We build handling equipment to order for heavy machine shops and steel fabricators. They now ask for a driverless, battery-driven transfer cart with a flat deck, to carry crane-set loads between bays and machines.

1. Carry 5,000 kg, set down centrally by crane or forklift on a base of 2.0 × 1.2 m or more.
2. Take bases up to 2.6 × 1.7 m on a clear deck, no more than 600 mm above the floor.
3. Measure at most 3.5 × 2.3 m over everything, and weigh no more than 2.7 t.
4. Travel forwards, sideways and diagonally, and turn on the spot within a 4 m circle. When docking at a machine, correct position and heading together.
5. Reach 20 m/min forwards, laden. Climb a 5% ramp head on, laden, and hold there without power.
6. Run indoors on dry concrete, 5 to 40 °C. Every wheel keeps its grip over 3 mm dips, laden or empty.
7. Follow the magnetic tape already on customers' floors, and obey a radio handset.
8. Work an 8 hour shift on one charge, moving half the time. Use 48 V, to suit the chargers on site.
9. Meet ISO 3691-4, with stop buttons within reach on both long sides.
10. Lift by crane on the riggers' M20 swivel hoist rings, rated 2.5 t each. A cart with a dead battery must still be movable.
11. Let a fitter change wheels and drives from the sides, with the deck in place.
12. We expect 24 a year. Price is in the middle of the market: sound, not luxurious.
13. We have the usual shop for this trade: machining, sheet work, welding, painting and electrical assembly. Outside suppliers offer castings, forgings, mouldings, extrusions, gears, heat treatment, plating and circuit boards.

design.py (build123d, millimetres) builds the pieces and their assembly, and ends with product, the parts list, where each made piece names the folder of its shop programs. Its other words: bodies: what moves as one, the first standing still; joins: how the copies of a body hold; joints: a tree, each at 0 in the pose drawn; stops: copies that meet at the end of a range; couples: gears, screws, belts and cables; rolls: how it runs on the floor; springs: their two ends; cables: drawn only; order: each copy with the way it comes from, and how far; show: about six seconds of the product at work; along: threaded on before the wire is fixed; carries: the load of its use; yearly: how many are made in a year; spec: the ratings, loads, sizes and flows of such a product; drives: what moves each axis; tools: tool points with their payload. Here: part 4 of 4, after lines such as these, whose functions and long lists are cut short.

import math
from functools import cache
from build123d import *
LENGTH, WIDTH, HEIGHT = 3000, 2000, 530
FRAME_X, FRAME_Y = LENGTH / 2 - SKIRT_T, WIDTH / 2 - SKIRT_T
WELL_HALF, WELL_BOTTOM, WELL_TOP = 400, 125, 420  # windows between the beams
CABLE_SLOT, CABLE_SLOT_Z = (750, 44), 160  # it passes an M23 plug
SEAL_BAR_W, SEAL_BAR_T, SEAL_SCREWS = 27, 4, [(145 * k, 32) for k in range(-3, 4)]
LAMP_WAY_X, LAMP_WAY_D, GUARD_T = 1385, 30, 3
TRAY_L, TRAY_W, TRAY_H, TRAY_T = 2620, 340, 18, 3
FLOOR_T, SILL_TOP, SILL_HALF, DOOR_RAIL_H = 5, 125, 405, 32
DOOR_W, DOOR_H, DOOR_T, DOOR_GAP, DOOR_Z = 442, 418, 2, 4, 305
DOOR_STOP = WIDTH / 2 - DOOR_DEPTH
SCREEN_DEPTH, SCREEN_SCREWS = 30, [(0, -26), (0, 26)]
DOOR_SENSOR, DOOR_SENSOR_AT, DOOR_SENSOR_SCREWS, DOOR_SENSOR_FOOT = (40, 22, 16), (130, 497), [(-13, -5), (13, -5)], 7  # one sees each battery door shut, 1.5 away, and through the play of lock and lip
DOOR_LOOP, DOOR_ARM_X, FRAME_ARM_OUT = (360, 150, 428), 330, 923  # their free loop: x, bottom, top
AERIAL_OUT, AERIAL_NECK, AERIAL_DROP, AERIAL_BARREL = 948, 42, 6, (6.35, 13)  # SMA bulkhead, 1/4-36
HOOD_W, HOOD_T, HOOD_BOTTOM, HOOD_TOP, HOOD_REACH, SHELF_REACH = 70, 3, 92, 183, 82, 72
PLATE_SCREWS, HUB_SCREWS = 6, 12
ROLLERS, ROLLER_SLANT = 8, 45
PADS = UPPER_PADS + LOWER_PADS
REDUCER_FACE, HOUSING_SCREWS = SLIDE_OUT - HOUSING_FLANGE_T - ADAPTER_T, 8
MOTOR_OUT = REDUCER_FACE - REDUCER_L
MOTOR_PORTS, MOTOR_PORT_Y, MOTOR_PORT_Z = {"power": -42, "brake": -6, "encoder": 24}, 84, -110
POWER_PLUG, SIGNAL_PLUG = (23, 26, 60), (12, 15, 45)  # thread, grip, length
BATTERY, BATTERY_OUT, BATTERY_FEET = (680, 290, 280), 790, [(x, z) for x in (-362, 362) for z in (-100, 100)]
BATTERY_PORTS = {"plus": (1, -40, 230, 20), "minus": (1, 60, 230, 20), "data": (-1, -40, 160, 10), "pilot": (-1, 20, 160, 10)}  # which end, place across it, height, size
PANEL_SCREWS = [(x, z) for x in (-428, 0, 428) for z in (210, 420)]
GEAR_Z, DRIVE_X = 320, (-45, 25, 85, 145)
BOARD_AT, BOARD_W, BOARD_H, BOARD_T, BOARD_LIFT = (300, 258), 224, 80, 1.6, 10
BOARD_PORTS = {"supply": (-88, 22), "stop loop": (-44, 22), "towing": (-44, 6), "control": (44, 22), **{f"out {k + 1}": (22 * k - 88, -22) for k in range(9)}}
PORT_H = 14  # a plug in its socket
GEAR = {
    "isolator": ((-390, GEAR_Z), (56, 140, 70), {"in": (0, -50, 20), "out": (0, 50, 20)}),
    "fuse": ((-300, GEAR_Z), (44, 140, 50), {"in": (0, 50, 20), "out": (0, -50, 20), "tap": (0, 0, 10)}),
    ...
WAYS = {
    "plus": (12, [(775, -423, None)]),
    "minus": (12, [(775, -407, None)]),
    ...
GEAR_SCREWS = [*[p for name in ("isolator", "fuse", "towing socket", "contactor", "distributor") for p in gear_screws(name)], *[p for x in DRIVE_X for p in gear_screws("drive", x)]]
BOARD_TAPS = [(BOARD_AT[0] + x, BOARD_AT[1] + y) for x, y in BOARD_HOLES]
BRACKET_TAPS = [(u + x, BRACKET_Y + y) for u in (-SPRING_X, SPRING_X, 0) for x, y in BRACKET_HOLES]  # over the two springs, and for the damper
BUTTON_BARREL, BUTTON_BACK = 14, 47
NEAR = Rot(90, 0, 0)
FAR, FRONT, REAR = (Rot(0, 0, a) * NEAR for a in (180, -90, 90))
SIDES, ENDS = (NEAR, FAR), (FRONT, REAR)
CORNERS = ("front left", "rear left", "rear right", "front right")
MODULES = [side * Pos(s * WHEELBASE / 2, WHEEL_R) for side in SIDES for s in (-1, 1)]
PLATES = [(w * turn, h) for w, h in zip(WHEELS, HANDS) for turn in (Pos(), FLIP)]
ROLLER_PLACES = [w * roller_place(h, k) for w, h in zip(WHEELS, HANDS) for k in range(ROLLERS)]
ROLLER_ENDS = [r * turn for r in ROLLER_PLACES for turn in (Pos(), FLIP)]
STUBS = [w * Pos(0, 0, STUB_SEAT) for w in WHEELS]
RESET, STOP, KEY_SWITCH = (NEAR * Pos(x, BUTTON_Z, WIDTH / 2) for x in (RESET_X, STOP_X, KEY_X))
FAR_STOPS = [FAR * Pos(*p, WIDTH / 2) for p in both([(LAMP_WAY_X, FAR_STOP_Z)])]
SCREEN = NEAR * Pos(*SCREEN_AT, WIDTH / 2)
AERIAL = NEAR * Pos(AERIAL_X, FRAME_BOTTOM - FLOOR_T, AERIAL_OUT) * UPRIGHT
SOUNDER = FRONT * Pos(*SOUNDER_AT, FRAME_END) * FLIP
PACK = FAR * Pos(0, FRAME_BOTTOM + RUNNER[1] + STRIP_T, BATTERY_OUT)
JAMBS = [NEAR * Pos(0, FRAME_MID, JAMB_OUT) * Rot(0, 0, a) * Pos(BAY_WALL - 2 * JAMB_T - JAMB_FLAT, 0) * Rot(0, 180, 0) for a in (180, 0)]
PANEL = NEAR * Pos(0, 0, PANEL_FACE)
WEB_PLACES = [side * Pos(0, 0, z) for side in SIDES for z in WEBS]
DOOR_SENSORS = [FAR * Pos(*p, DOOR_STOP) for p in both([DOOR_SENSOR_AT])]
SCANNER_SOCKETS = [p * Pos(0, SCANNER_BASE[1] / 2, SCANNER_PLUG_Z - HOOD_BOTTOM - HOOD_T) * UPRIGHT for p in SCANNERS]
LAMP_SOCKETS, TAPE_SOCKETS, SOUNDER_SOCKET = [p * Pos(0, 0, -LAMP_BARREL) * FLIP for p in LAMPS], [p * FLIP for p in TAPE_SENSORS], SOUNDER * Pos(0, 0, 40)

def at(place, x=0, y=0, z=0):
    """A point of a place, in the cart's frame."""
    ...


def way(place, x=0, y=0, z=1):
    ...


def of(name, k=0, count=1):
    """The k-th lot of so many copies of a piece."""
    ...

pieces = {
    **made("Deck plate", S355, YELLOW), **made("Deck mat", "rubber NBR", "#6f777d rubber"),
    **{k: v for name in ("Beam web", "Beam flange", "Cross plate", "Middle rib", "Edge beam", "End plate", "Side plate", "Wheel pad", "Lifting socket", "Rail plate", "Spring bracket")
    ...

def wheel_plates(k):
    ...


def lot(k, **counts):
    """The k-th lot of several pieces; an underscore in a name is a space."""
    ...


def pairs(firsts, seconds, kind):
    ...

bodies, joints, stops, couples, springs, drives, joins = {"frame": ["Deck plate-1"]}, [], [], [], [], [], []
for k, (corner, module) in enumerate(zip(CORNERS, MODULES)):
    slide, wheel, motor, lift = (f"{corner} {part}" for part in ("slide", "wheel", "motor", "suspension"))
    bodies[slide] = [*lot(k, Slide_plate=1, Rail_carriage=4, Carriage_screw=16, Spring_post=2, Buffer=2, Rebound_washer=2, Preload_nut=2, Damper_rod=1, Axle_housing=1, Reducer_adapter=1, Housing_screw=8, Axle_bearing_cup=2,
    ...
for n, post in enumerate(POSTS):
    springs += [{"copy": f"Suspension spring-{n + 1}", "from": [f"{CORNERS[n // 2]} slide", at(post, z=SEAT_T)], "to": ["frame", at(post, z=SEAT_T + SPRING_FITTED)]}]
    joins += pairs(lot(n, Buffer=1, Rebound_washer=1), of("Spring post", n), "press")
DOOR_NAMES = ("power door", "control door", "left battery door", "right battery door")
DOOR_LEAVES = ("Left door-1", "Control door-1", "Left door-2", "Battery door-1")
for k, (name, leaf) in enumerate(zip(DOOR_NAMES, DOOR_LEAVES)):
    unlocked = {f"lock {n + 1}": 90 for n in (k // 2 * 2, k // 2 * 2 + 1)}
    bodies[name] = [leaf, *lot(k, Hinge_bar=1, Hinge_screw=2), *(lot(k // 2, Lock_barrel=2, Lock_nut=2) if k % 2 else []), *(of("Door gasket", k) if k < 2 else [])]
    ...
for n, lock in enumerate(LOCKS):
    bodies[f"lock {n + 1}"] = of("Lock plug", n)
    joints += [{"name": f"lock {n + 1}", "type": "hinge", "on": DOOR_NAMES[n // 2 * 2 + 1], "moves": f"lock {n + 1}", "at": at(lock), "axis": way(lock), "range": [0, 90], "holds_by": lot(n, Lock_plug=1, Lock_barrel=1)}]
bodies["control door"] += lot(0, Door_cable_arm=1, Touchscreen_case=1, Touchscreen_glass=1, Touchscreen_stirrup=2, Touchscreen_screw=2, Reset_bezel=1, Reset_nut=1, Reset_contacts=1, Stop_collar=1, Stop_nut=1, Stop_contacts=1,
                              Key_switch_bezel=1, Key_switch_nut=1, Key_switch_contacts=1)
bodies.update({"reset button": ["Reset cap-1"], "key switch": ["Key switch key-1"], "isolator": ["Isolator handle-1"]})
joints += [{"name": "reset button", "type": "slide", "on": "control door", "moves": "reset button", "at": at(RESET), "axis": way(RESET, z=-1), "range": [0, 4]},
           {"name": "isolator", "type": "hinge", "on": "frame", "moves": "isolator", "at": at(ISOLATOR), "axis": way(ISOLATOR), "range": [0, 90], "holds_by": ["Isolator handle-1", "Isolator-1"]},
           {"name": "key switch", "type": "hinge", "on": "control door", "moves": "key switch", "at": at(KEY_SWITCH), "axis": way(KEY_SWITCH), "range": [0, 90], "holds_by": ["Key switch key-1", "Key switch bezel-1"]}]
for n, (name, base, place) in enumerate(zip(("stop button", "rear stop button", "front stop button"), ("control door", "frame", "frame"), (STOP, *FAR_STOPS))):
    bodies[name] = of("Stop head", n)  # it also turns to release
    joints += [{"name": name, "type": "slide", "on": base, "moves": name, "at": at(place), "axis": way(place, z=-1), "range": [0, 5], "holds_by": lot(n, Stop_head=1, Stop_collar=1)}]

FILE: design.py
# The pads are welded on the two outer webs first, and drilled and tapped while each web still lies flat on the drill's table.
# The frame is MAG welded with 5 mm fillets, face down on its deck. Only its outside is then drilled and tapped, with a magnetic drill.
# The skirts' studs are projection welded, the door's cable arm spot welded.
WEB_COPIES, CROSS_COPIES = of("Beam web", 0, 4), of("Cross plate", 0, 6)
joins += [
    *pairs([*CROSS_COPIES, *WEB_COPIES, "Middle rib-1", *lot(0, Edge_beam=2, End_plate=2, Side_plate=4, Door_rail=2)], ["Deck plate-1"], "weld"),
    *pairs([*CROSS_COPIES, "Middle rib-1", *of("End plate", 0, 2)], WEB_COPIES, "weld"),
    *pairs(CROSS_COPIES, ["Cable tray-1"], "weld"),
    *pairs([*CROSS_COPIES[::3], "Middle rib-1"], of("Edge beam", 0, 2), "weld"),
    *[join for s in (0, 1) for join in (*pairs(of("Beam web", s, 2) + of("Bay floor", s), of("Beam flange", s), "weld"), *pairs(CROSS_COPIES[::3], of("Bay floor", s), "weld"),
                                        *pairs(of("Lifting socket", s, 2), of("End plate", s), "weld"),
                                        *pairs(of("Skirt stud", 2 * s, 2), of("Corner skirt left", s), "weld"), *pairs(of("Skirt stud", 2 * s + 1, 2), of("Corner skirt right", s), "weld"))],
    *[join for k, e in enumerate((0, 1, 1, 0)) for join in pairs(lot(e, Cross_plate=3, End_plate=1), of("Side plate", k), "weld")],
    *pairs(lot(0, Battery_runner=2, Battery_guide=2), ["Bay floor-2"], "weld"),
    *[join for n in range(4) for join in pairs(of("Grommet", n, 2), of("Beam web", n), "snap")],
    ["Edge guard-1", "Beam web-1", "snap"], *pairs(of("Tray edging", 0, 2), ["Cable tray-1"], "clamp"),
    *[join for s in (0, 1) for n in (0, 1) for join in ([f"Conduit grommet-{2 * s + n + 1}", f"Beam web-{2 * s + 1}", "snap"], [f"Conduit grommet-{2 * s + n + 1}", f"Conduit-{(s + n) % 2 + 1}", "press"])],
    *pairs(lot(0, Converter=1, Safety_relay=1, Controller=1, Radio_receiver=1), ["Mounting rail-1"], "snap"),
    ["Door cable arm-1", "Control door-1", "weld"], ["Frame cable arm-1", "Cross plate-4", "weld"],
    ["Deck mat-1", "Deck plate-1", "glue"], ["Door gasket-1", "Left door-1", "glue"], ["Door gasket-2", "Control door-1", "glue"],
]


# ---------------------------------------------------------------- Order of assembly

def put(names, place=Pos(), x=0, y=0, z=1, travel=60, **more):
    """A step that brings copies in from that direction of a place."""
    return {"put": [names] if isinstance(names, str) else names, "from": way(place, x, y, z), "travel": travel, **more}


def path(names, place, *moves):
    return {"put": [names] if isinstance(names, str) else names, "path": [way(place, *move) for move in moves]}


def group(name, first, *steps):
    return {"group": name, "steps": [{"put": [first]}, *steps]}


def roller_group(n):
    def end_of(e, disc_name):
        return [put(names, ROLLER_ENDS[e]) for names in (lot(e, Roller_bearing_cup=1, Roller_bearing_needles=1), of("Roller seal", e), of("Thrust ring", e), of(disc_name, n))]
    # The tread goes over its core as an uncured sleeve, and takes its shape there in the mould
    # Bearings and thrust faces are packed with grease, which also keeps each disc in its ring until the axle is in.
    return group(f"roller {n + 1}", f"Roller core-{n + 1}", put(of("Roller tread", n), ROLLER_PLACES[n], travel=300), *end_of(2 * n + 1, "Roller shim"), *end_of(2 * n, "Roller spacer"))


def wheel_groups(k):
    rollers = range(k * ROLLERS, (k + 1) * ROLLERS)
    return [*map(roller_group, rollers), group(
        f"wheel {k + 1}", f"Wheel hub-{k + 1}",
        *[put(names, PLATES[p][0], travel=100) for p, plate in enumerate(wheel_plates(k), 2 * k) for names in (of("Plate dowel", p), plate, of("Plate screw", p, PLATE_SCREWS), of("Plate plug", p))],
        *[step for n in rollers for step in (put(f"@roller {n + 1}", ROLLER_PLACES[n], 1, 0, 0, 120), put(of("Roller axle", n), ROLLER_PLACES[n], z=-1, travel=300),
                                             put(of("Axle washer", n), ROLLER_PLACES[n]), put(of("Axle screw", n), ROLLER_PLACES[n]))])]


def module_groups(k):
    m = MODULES[k]
    return [
        group(f"axle {k + 1}", f"Axle housing-{k + 1}", put(lot(2 * k, Axle_bearing_cup=1, Axle_bearing_cone=1), m), put(of("Axle seal", k), m), put(of("Stub axle", k), m, travel=240),
              put(lot(2 * k + 1, Axle_bearing_cup=1, Axle_bearing_cone=1), m, z=-1, travel=140), put(of("Bearing nut", k), m, z=-1, travel=110), put(of("Axle key", k), STUBS[k], 1, 0, 0, 110),
              put(of("Axle dowel", k), m), put(of("Reducer adapter", k), m, z=-1, travel=110), put(of("Slide plate", k), m, travel=240), put(of("Housing screw", k, HOUSING_SCREWS), m, travel=240)),
        group(f"damper {k + 1}", f"Damper bracket-{k + 1}", put(lot(k, Damper_body=1, Damper_rod=1), travel=160), put(of("Damper nut", k), z=-1)),
        group(f"module {k + 1}", f"Rail plate-{k + 1}", put(of("Profile rail", k, 2), m), put(of("Rail screw", k, 8), m),
              put(of("Rail carriage", k, 4)[1::2], m, 0, 1, 0, 250), put(of("Rail carriage", k, 4)[::2], m, 0, -1, 0, 150),
              put(f"@axle {k + 1}", m, travel=130), put(of("Carriage screw", k, 16), m),
              # The slide hangs 3 low while the brackets go on, and the nuts then draw it up against the springs
              *[put(names, travel=300) for names in (of("Spring seat", k, 4)[::2], of("Spring post", k, 2), of("Buffer", k, 2), of("Suspension spring", k, 2), of("Spring seat", k, 4)[1::2], of("Spring bracket", k, 2))],
              put(f"@damper {k + 1}", travel=180), put(of("Bracket screw", k, len(BRACKET_TAPS)), m, travel=120), put(of("Rebound washer", k, 2), travel=100), put(of("Preload nut", k, 2), travel=100),
              put(lot(k, Reducer_case=1, Reducer_output=1, Reducer_input=1), m, z=-1, travel=100), put(of("Reducer screw", k, HOUSING_SCREWS), m, z=-1, travel=240),
              put(lot(k, Motor_case=1, Motor_stator=1, Motor_rotor=1, Brake_coil=1, Brake_disc=1, Encoder_disc=1, Encoder_reader=1, Motor_cover=1), m, z=-1),
              put(of("Motor screw", k, 4), m, z=-1, travel=260), put(lot(k, Power_plug=1, Signal_plug=1, Encoder_plug=1), m, z=-1, travel=160)),
    ]


def door_steps(k):
    side, leaf = SIDES[k // 2], DOOR_LEAVES[k]
    fittings = [*([put("Door cable arm-1", side, z=-1)] if k == 1 else []), put(of("Hinge bar", k), side, z=-1), put(of("Hinge screw", k, 2), side)]
    if k % 2:
        fittings += [put(of("Lock barrel", k // 2, 2), side), put(of("Lock nut", k // 2, 2), side, z=-1)]
    if k == 1:
        fittings += [put(["Touchscreen case-1", "Touchscreen glass-1"], side), put(of("Touchscreen stirrup", 0, 2), side, z=-1), put(of("Touchscreen screw", 0, 2), side, z=-1),
                     put(lot(0, Reset_bezel=1, Reset_cap=1), side), put(lot(0, Stop_collar=1, Stop_head=1), side), put(lot(0, Key_switch_bezel=1, Key_switch_key=1), side),
                     put(lot(0, Reset_nut=1, Stop_nut=1, Key_switch_nut=1), side, z=-1), put(lot(0, Reset_contacts=1, Stop_contacts=1, Key_switch_contacts=1), side, z=-1)]
    if k < 2:
        fittings += [put(of("Door gasket", k), side, z=-1, travel=130)]
    hang = put(f"@{DOOR_NAMES[k]}", side, travel=130)
    if k % 2 == 0:  # the lip is hooked in first
        hang = {**path(hang["put"], side, (-30, 0, 5), (0, 0, 100)), "turn": {"at": at(side, 0, DOOR_Z, DOOR_STOP), "axis": [0, 0, 1], "angle": 8}}
    return [group(DOOR_NAMES[k], leaf, *fittings), hang, put(of("Hinge washer", k), side), put(of("Upper hinge pin", k)),
            group(f"hinge lug {k + 1}", f"Hinge lug-{k + 1}", put(of("Lower hinge pin", k))), put(f"@hinge lug {k + 1}", z=-1, travel=40), put(of("Lug screw", k, 2), z=-1, travel=30),
            *[path(plug, side, (0, 0, -28), (0, rise, 0), (-200, 0, 0), (0, 0, 120)) for plug, rise in zip(of("Lock plug", k // 2, 2), (60, -60)) if k % 2]]


def end_steps(e):
    end = ENDS[e]
    return [
        group(f"tape sensor {e + 1}", f"Sensor hanger-{e + 1}", put(of("Tape sensor", e), end), put(of("Tape sensor screw", e, 2), end, z=-1), put(of("Signal plug", 8 + e), end, z=-1)),
        path(f"@tape sensor {e + 1}", end, (0, 0, -20), (0, -50, 0)), put(of("Hanger screw", e, 2), end, z=-1),
        *[step for n, name in enumerate(("Corner skirt left", "Corner skirt right"), 2 * e) for step in (
            group(f"corner {n + 1}", f"{name}-{e + 1}", put(of("Skirt stud", n, 2), end, z=-1), put(lot(n, Lamp_body=1, Lamp_lens=1), end), put(of("Lamp nut", n), end, z=-1), put(of("Signal plug", 4 + n), end, z=-1)),
            put(f"@corner {n + 1}", end, travel=100))],
        *[path(of(name, e, 4), end, (0, 0, -40), (0, -420, 0)) for name in ("Skirt washer", "Skirt nut")],
        put(of("Scanner bracket", e), end), put(of("Scanner bracket screw", e, 2), end, travel=110),
        group(f"scanner {e + 1}", f"Scanner base-{e + 1}", put(of("Scanner window", e)), put(of("Scanner plug", e), end, z=-1),
              *[put(of("Scanner case screw", 2 * e + n, 2), end, x, 0, 0, 20) for n, x in enumerate((-1, 1))]),
        put(f"@scanner {e + 1}", end, travel=140), put(of("Scanner screw", e, 2), z=-1, travel=30), put(of("Hood screw", e)),
        path(of("End cover", e), end, (0, 0, 10), (0, 15, 0), (0, 0, 90)), put(of("Skirt screw", 0, 42)[24 + 9 * e:33 + 9 * e], end),
    ]


def far_skirt_steps(n):
    return [group(f"far skirt {n}", f"Far side skirt-{n}", put(lot(n, Stop_collar=1, Stop_head=1), FAR), put(of("Stop nut", n), FAR, z=-1), put(of("Stop contacts", n), FAR, z=-1)), put(f"@far skirt {n}", FAR)]


order = [
    {"put": ["Deck plate-1"]},
    put([*CROSS_COPIES, "Middle rib-1"], z=-1, travel=450), put(of("Edge beam", 0, 2), z=-1, travel=450),
    *[step for s, side in enumerate(SIDES) for step in (
        group(f"outer web {s + 1}", f"Beam web-{2 * s + 2}", put(of("Wheel pad", s, 8), side)),
        put(f"@outer web {s + 1}", z=-1, travel=450), put(f"Beam web-{2 * s + 1}", z=-1, travel=450))],
    put("Cable tray-1", FRONT, travel=2850),
    *[step for e, end in enumerate(ENDS) for step in (group(f"end {e + 1}", f"End plate-{e + 1}", put(of("Lifting socket", e, 2), end, z=-1)), put(f"@end {e + 1}", end))],
    put(of("Beam flange", 0, 2), z=-1),
    put("Frame cable arm-1", x=-1, z=0),
    *[put(lot(s, Side_plate=2, Door_rail=1), side) for s, side in enumerate(SIDES)],
    put("Bay floor-1", z=-1), group("battery floor", "Bay floor-2", put(of("Battery runner", 0, 2)), put(of("Battery guide", 0, 2), travel=80)), put("@battery floor", z=-1, travel=80),
    put("Edge guard-1", NEAR, z=-1, travel=30), *[put(of("Grommet", n, 2), web, z=1 if n % 2 else -1, travel=30) for n, web in enumerate(WEB_PLACES)],
    path(of("Tray edging", 0, 2), FRONT, (0, 100, 0), (0, 0, 2850)),
    *[put(of("Conduit grommet", s, 2), side, z=-1, travel=30) for s, side in enumerate(SIDES)], put(of("Conduit", 0, 2), NEAR, travel=1650),
    put("Aerial-1", z=-1, travel=30), path("Aerial nut-1", NEAR, (0, 60, 0), (0, 0, 100)),
    # A module's screws are torqued through the arch, with a hex bit on an extension, before its wheel goes on.
    *[step for k, m in enumerate(MODULES) for step in (
        *module_groups(k), put(of("Pad dowel", k, 2), m, travel=400), put(of("Pad shim", k, len(PADS)), m, travel=400),
        put(f"@module {k + 1}", m, travel=830), put(of("Module washer", k, 8), m, travel=360), put(of("Module screw", k, 8), m, travel=400),
        *wheel_groups(k), put(f"@wheel {k + 1}", m, travel=250), put(of("Hub screw", k, HUB_SCREWS), m, travel=120))],
    group("switchgear", "Mounting plate-1", put(lot(0, Isolator=1, Isolator_handle=1, Main_fuse=1, Towing_socket=1, Main_contactor=1, Distribution_block=1, Servo_drive=4, Mounting_rail=1), NEAR, travel=150),
          put(lot(0, Gear_screw=len(GEAR_SCREWS), Mounting_rail_screw=2, Board_standoff=len(BOARD_TAPS)), NEAR, travel=150), put("Output board-1", NEAR, travel=150), put(of("Board screw", 0, len(BOARD_TAPS)), NEAR, travel=150),
          put(lot(0, Converter=1, Safety_relay=1, Controller=1, Radio_receiver=1), NEAR, travel=150)),
    put(of("Panel standoff", 0, len(PANEL_SCREWS)), NEAR, travel=400), put("@switchgear", NEAR, travel=400), put(of("Panel screw", 0, len(PANEL_SCREWS)), NEAR, travel=400),
    *[path(name, NEAR, (0, 0, 30), (0, 10, 0), (0, 0, 370)) for name in ("Cable seal-2", "Seal bar-2")],
    put("Cable seal-1", NEAR, travel=400), put("Seal bar-1", NEAR, travel=400), put(of("Seal screw", 0, len(SEAL_SCREWS)), NEAR, travel=400),
    path(of("Seal screw", 1, len(SEAL_SCREWS)), NEAR, (0, 0, 30), (0, 10, 0), (0, 0, 370)),
    *[step for n, jamb in enumerate(JAMBS) for step in (path(of("Door jamb", n), jamb, (0, 0, -24), (5, 0, 0), (0, 0, -70)), path(of("Jamb screw", n, 2), jamb, (70, 0, 0), (0, 0, -80)))],
    put(of("Slide strip", 0, 2), FAR, travel=400), put(of("Strip screw", 0, 4), travel=40), put(["Battery pack-1", "Charging socket-1"], FAR, travel=400), put(of("Battery screw", 0, 4), travel=40),
    put(of("Door sensor", 0, 2), FAR), put(of("Door sensor screw", 0, 4), FAR),
    group("sounder", "Sounder-1", put("Signal plug-11", SOUNDER)), put("@sounder", SOUNDER, travel=40), put(of("Sounder screw", 0, 2), SOUNDER),
    *end_steps(0), *end_steps(1),
    put(of("Side skirt", 0, 2), NEAR), *far_skirt_steps(1), *far_skirt_steps(2), *[put(of("Skirt screw", s, 12), side) for s, side in enumerate(SIDES)],
    *[step for k in (1, 0, 3, 2) for step in door_steps(k)],
    put("Deck mat-1"),
]


# ---------------------------------------------------------------- Cables
# Supply rails
#   48 V, 100 A rated, 205 A peak: battery pack, isolator, 150 A fuse, main contactor, distribution block; 35 mm2 each way.
#   48 V, 24 A rated, 50 A peak: one 32 A outlet of the block to each servo drive; 2 x 4 mm2.
#   48 V, 6 A: the fuse holder's 15 A tap and the block's minus feed the converter, which the key switch turns on; 2.5 mm2.
#   24 V, 10 A, and 15 A for 3 s to clear a fuse: the converter feeds safety relay (1 A), controller (1 A), output board (3.7 A) and the drives' logic (1.3 A); 2 x 1 mm2 each.
#   24 V, 3.3 A, from outside: a hold-to-run pack in the towing socket lifts all four brakes of a dead cart; 2 x 1 mm2 to the output board.
# Loads and inputs
#   Motor 1 to 4, 26 A rated, 52 A peak: servo drive 1 to 4; 4 x 4 mm2, shielded, M23 plug.
#   Encoder 1 to 4: the same drive; 8 cores for supply, sine, cosine and absolute angle, shielded, M12 plug. The drive checks the tracks against each other.
#   The drives' logic and encoders stay on 24 V when the contactor drops, so speed, direction and rotor angle are never lost.
#   Brake 1 to 4, 0.83 A: outputs 1 to 4 of the output board, each behind its own 1.5 A fuse. Lamps: outputs 5 to 8, sounder: output 9, each behind 0.5 A. 0.75 mm2, M12 plugs.
#   The safety relay is a programmable safety controller, with 20 of its inputs in use. Three stop buttons, the radio's stop, the radio's lever, both scanners
#   and both battery doors take two each; the charging socket's pilot and the reset button one.
#   Each scanner's 12 cores: supply, two safe outputs, warning field, two complementary pairs by which the relay picks its fields, earth, and two spare.
#   A pair that is not complementary is a fault, and the scanner's outputs drop. The relay picks from the drives' safe speed and direction.
#   No set is off: fast, slow, docking, and a short one for the trailing end. A warning field slows the cart through the controller.
#   The scanners don't see the flanks: sideways and on the spot the relay allows 0.3 m/s, and only while both lever channels are on. Letting go, or a lost link, is a stop.
#   An open battery door or a plug in the charging socket is a stop too, until it is undone and reset.
#   On a stop the drives brake first; 0.5 s later the relay drops contactor coil, brake supply and safe torque off, which runs in the CAN cable.
#   Tape sensors, touchscreen, radio receiver and the battery's data: controller, which feeds the first three and limits their current. Aerial: coax to the receiver. There is no fan.
# The battery's pair has a conduit to itself from bay to bay. Other cables are tied to the tray's slots, the two cable arms and clips in the battery bay. The ties are not drawn
BEND = 3.5  # diameters
TRAY_TOP, LANE_END, LOOP_START, LAMP_DROP, SENSOR_DROP = WELL_BOTTOM + TRAY_T, 770, 205, 1345, (20, 28)
RED, BLACK_LEAD, ORANGE, GREEN, VIOLET, GREY_LEAD, YELLOW_LEAD = (f"{colour} rubber" for colour in ("red", "black", "orange", "green", "#6a4a9c", "grey", "yellow"))


def run(d, *corners, body="frame"):
    """Points and headings along straight runs between corners, with each bend rounded."""
    points = [Vector(corner) for corner in corners]
    ways = [(b - a).normalized() for a, b in zip(points, points[1:])]
    stations = [(points[0], ways[0])]
    for corner, before, after in zip(points[1:], ways, ways[1:]):
        back = BEND * d * math.tan(math.radians(before.get_angle(after)) / 2)
        stations += [(corner - before * back, before), (corner + after * back, after)]
    return [[body, [round(v, 2) for v in point], [round(v, 4) for v in heading]] for point, heading in [*stations, (points[-1], ways[-1])]]


def cable(d, finish, *runs):
    return {"d": d, "finish": finish, "through": [station for stations in runs for station in stations]}


def port(name, socket, k=None):
    """The end of a plug on the mounting plate; k picks a servo drive."""
    if name == "board":
        return at(PANEL * Pos(*BOARD_AT), *BOARD_PORTS[socket], BOARD_LIFT + BOARD_T)
    (u, v), (width, height, depth), sockets = GEAR[name]
    return at(PANEL, (u if k is None else DRIVE_X[k]) + sockets[socket][0], v + sockets[socket][1], depth + PORT_H)


def before(point, level):
    """The point in front of a plug, at that distance from the cart's middle."""
    return point[0], -level, point[2]


def jumper(d, finish, start, end, level):
    return cable(d, finish, run(d, start, before(start, level), before(end, level), end))


def to_tray(d, start, level, x, lane, toward):
    """Corners from a plug down to the seal, through the beam, and into a lane of the tray."""
    return start, before(start, level), (x, -level, CABLE_SLOT_Z), (x, lane, CABLE_SLOT_Z), (x + toward * 9 * d, lane, TRAY_TOP + d / 2 + 1)


def motor_cable(name, k, finish, start):
    """It hangs in a free loop between the tray and the straight tail of its plug."""
    d, (level, x, lane) = WAYS[name][0], WAYS[name][1][k]
    toward, plug = math.copysign(1, MODULES[k].position.X), POWER_PLUG if name == "power" else SIGNAL_PLUG
    tail, end = (at(MODULES[k], MOTOR_PORTS[name], MOTOR_PORT_Y, out) for out in (LOOP_START, MOTOR_OUT + MOTOR_PORT_Z - plug[2]))
    return cable(d, finish, run(d, *to_tray(d, start, level, x, lane, toward), (toward * LANE_END, lane, TRAY_TOP + d / 2 + 1)), run(d, tail, end, body=f"{CORNERS[k]} slide"))


def plug_end(socket):
    return at(socket, z=SIGNAL_PLUG[2])


def end_cable(name, k, finish, start, end):
    """Along the tray to one end of the cart. Lamps and stop buttons are reached through the beam's grommets."""
    d, (level, x, lane) = WAYS[name][0], WAYS[name][1][k]
    toward, floor = math.copysign(1, end[0]), TRAY_TOP + d / 2 + 1
    if name == "lamp":
        last = [(toward * LAMP_WAY_X, lane, floor), (toward * LAMP_WAY_X, lane, end[2]), (toward * LAMP_WAY_X, end[1], end[2])]
    elif name == "stop":
        last = [(end[0], lane, floor), (end[0], lane, end[2])]
    else:
        last = [(toward * LAMP_DROP, lane, floor), (end[0] - toward * (BEND * d + 8), *end[1:])]
    return cable(d, finish, run(d, *to_tray(d, start, level, x, lane, toward), *last, end))


def through_conduit(x, y, level, end):
    """Corners from the battery bay, straight across the cart, and up to a plug."""
    return (x, y, CABLE_SLOT_Z), (x, -level, CABLE_SLOT_Z), before(end, level), end


def battery_cable(name, finish, end):
    (side, z, y, size), (d, [(level, x, lane)]) = BATTERY_PORTS[name], WAYS[name]
    start = at(PACK, side * (BATTERY[0] / 2 + PORT_H), y, z)
    return cable(d, finish, run(d, start, (x, *start[1:]), *through_conduit(x, start[1], level, end)))


def door_sensor_cable(k, end):
    """Back from the door rail, along the edge beam, and down the bay's wall."""
    d, (level, x, lane) = WAYS["door"][0], WAYS["door"][1][k]
    start = at(DOOR_SENSORS[k], 0, -DOOR_SENSOR[1] / 2, DOOR_SENSOR[2] / 2)
    low = start[2] - SENSOR_DROP[k]
    return cable(d, YELLOW_LEAD, run(d, start, (*start[:2], low), (start[0], lane, low), (x, lane, low), *through_conduit(x, lane, level, end)))


def door_cable(start, end, loop, x, level):
    """Down the control door, along to its hinge, and up in a free loop to the frame."""
    hinge, low, high = DOOR_LOOP
    return cable(5, GREY_LEAD, run(5, start, before(start, loop), (start[0], -loop, low), (hinge, -loop, low), body="control door"),
                 run(5, (hinge, -loop, high), (x, -loop, high), (x, -level - DOOR_SLOPE, high), before(end, level), end))


def aerial_cable(level):
    start, end = at(AERIAL, z=AERIAL_BARREL[1]), port("receiver", "aerial")
    return cable(3, BLACK_LEAD, run(3, start, (*start[:2], SILL_TOP), (start[0], -level, SILL_TOP), before(end, level), end))


DOOR_SLOPE, SWITCH_TERMINAL = 45, (5, -14, -BUTTON_BACK)

cables = [
    battery_cable("plus", RED, port("isolator", "in")),

    battery_cable("minus", BLACK_LEAD, port("distributor", "minus")),
    battery_cable("data", VIOLET, port("controller", "battery")),
    battery_cable("pilot", YELLOW_LEAD, port("safety relay", "pilot")),
    *[door_sensor_cable(k, port("safety relay", f"{door} door")) for k, door in enumerate(("left", "right"))],
    jumper(12, RED, port("isolator", "out"), port("fuse", "in"), 775),
    jumper(12, RED, port("fuse", "out"), port("contactor", "in"), 775),
    jumper(12, RED, port("contactor", "out"), port("distributor", "plus"), 775),
    *[jumper(10, BLACK_LEAD, port("distributor", f"out {k + 1}"), port("drive", "supply", k), level) for k, level in enumerate((797, 797, 802, 797))],
    jumper(4, RED, port("fuse", "tap"), port("converter", "plus"), 805),
    jumper(4, BLACK_LEAD, port("distributor", "tap"), port("converter", "minus"), 820),
    jumper(5, GREY_LEAD, port("converter", "out 1"), port("safety relay", "supply"), 815),
    jumper(5, GREY_LEAD, port("converter", "out 2"), port("controller", "supply"), 820),
    jumper(5, GREY_LEAD, port("converter", "out 3"), port("board", "supply"), 775),
    jumper(5, GREY_LEAD, port("converter", "out 4"), port("drive", "logic in", 3), 790),
    *[jumper(5, GREY_LEAD, port("drive", "logic out", k), port("drive", "logic in", k - 1), 788) for k in (3, 2, 1)],
    jumper(5, YELLOW_LEAD, port("safety relay", "coil"), port("contactor", "coil"), 815),
    jumper(5, YELLOW_LEAD, port("safety relay", "brakes"), port("board", "stop loop"), 855),
    jumper(5, GREY_LEAD, port("safety relay", "link"), port("controller", "link"), 770),
    jumper(5, GREY_LEAD, port("controller", "radio"), port("receiver", "link"), 775),
    jumper(5, YELLOW_LEAD, port("safety relay", "radio"), port("receiver", "stop"), 795),
    jumper(5, YELLOW_LEAD, port("safety relay", "lever"), port("receiver", "lever"), 805),
    aerial_cable(855),
    jumper(5, BLACK_LEAD, port("towing socket", "board"), port("board", "towing"), 850),
    jumper(5, GREY_LEAD, port("controller", "board"), port("board", "control"), 775),
    jumper(5, VIOLET, port("controller", "bus"), port("drive", "bus in", 3), 855),
    *[jumper(5, VIOLET, port("drive", "bus out", k), port("drive", "bus in", k - 1), 780) for k in (3, 2, 1)],
    jumper(5, VIOLET, port("drive", "bus out", 0), port("safety relay", "enable"), 810),
    door_cable(at(RESET, *SWITCH_TERMINAL), port("safety relay", "reset"), 926, 270, 845),
    door_cable(at(STOP, *SWITCH_TERMINAL), port("safety relay", "stop"), 920, 290, 790),
    door_cable(at(KEY_SWITCH, *SWITCH_TERMINAL), port("converter", "key"), 932, 215, 770),
    door_cable(at(SCREEN, z=-SCREEN_DEPTH - PORT_H), port("controller", "screen"), 914, 335, 835),
    *[motor_cable("power", k, ORANGE, port("drive", "motor", k)) for k in range(4)],
    *[motor_cable("encoder", k, GREEN, port("drive", "encoder", k)) for k in range(4)],
    *[motor_cable("brake", k, BLACK_LEAD, port("board", f"out {k + 1}")) for k in range(4)],
    *[end_cable("lamp", k, BLACK_LEAD, port("board", f"out {k + 5}"), plug_end(LAMP_SOCKETS[k])) for k in range(4)],
    *[lead for k, end in enumerate(("front", "rear")) for lead in (
        end_cable("scanner", k, YELLOW_LEAD, port("safety relay", end), plug_end(SCANNER_SOCKETS[k])),
        end_cable("tape", k, GREY_LEAD, port("controller", end), plug_end(TAPE_SOCKETS[k])),
        end_cable("stop", k, YELLOW_LEAD, port("safety relay", f"{end} stop"), at(FAR_STOPS[1 - k], *SWITCH_TERMINAL)))],
    end_cable("sounder", 0, BLACK_LEAD, port("board", "out 9"), plug_end(SOUNDER_SOCKET)),
]

PAYLOAD_KG, GRAVITY = 5000, 9.81


def suspensions(front, rear):
    return {f"{corner} suspension": front if "front" in corner else rear for corner in CORNERS}


product = {
    "name": "Heavy-load AGV transfer cart, 5 t, on four Mecanum wheels",
    "yearly": 24,
    "pieces": pieces,
    "bodies": bodies,
    "joins": joins,
    "joints": joints,
    "stops": stops,
    "couples": couples,
    "springs": springs,
    "drives": drives,
    # The same wheels also drive it sideways, diagonally and on the spot, with the rollers turning
    "rolls": {"along": [1, 0, 0], "wheels": [[f"{corner} wheel", *of("Roller tread", k, ROLLERS)] for k, corner in enumerate(CORNERS)]},
    "tools": [{"on": "Deck plate-1", "at": [0, 0, HEIGHT], "payload_kg": PAYLOAD_KG}],
    "carries": [{"on": ["Deck plate-1"], "newtons": PAYLOAD_KG * GRAVITY}],
    "cables": cables,
    "order": order,
    "show": [
        {"move": {"key switch": 90}, "light": True, "seconds": 0.5},
        {"move": {"roll": -700, **suspensions(9, 0)}, "seconds": 1.2},
        {"move": {"roll": -1400, **suspensions(0, 9)}, "seconds": 1.2},
        {"move": {"roll": -1800, **suspensions(0, 0)}, "seconds": 0.8},
        {"move": {"roll": 0}, "seconds": 2.5},
    ],
    "spec": {"size": [2 * (FRAME_X + HOOD_REACH), None, HEIGHT], "grams": 2400000, "volts": 48, "watts": 4200, "run_hours": 8, "mates": [["Lifting socket-1", "M20"]]},
}
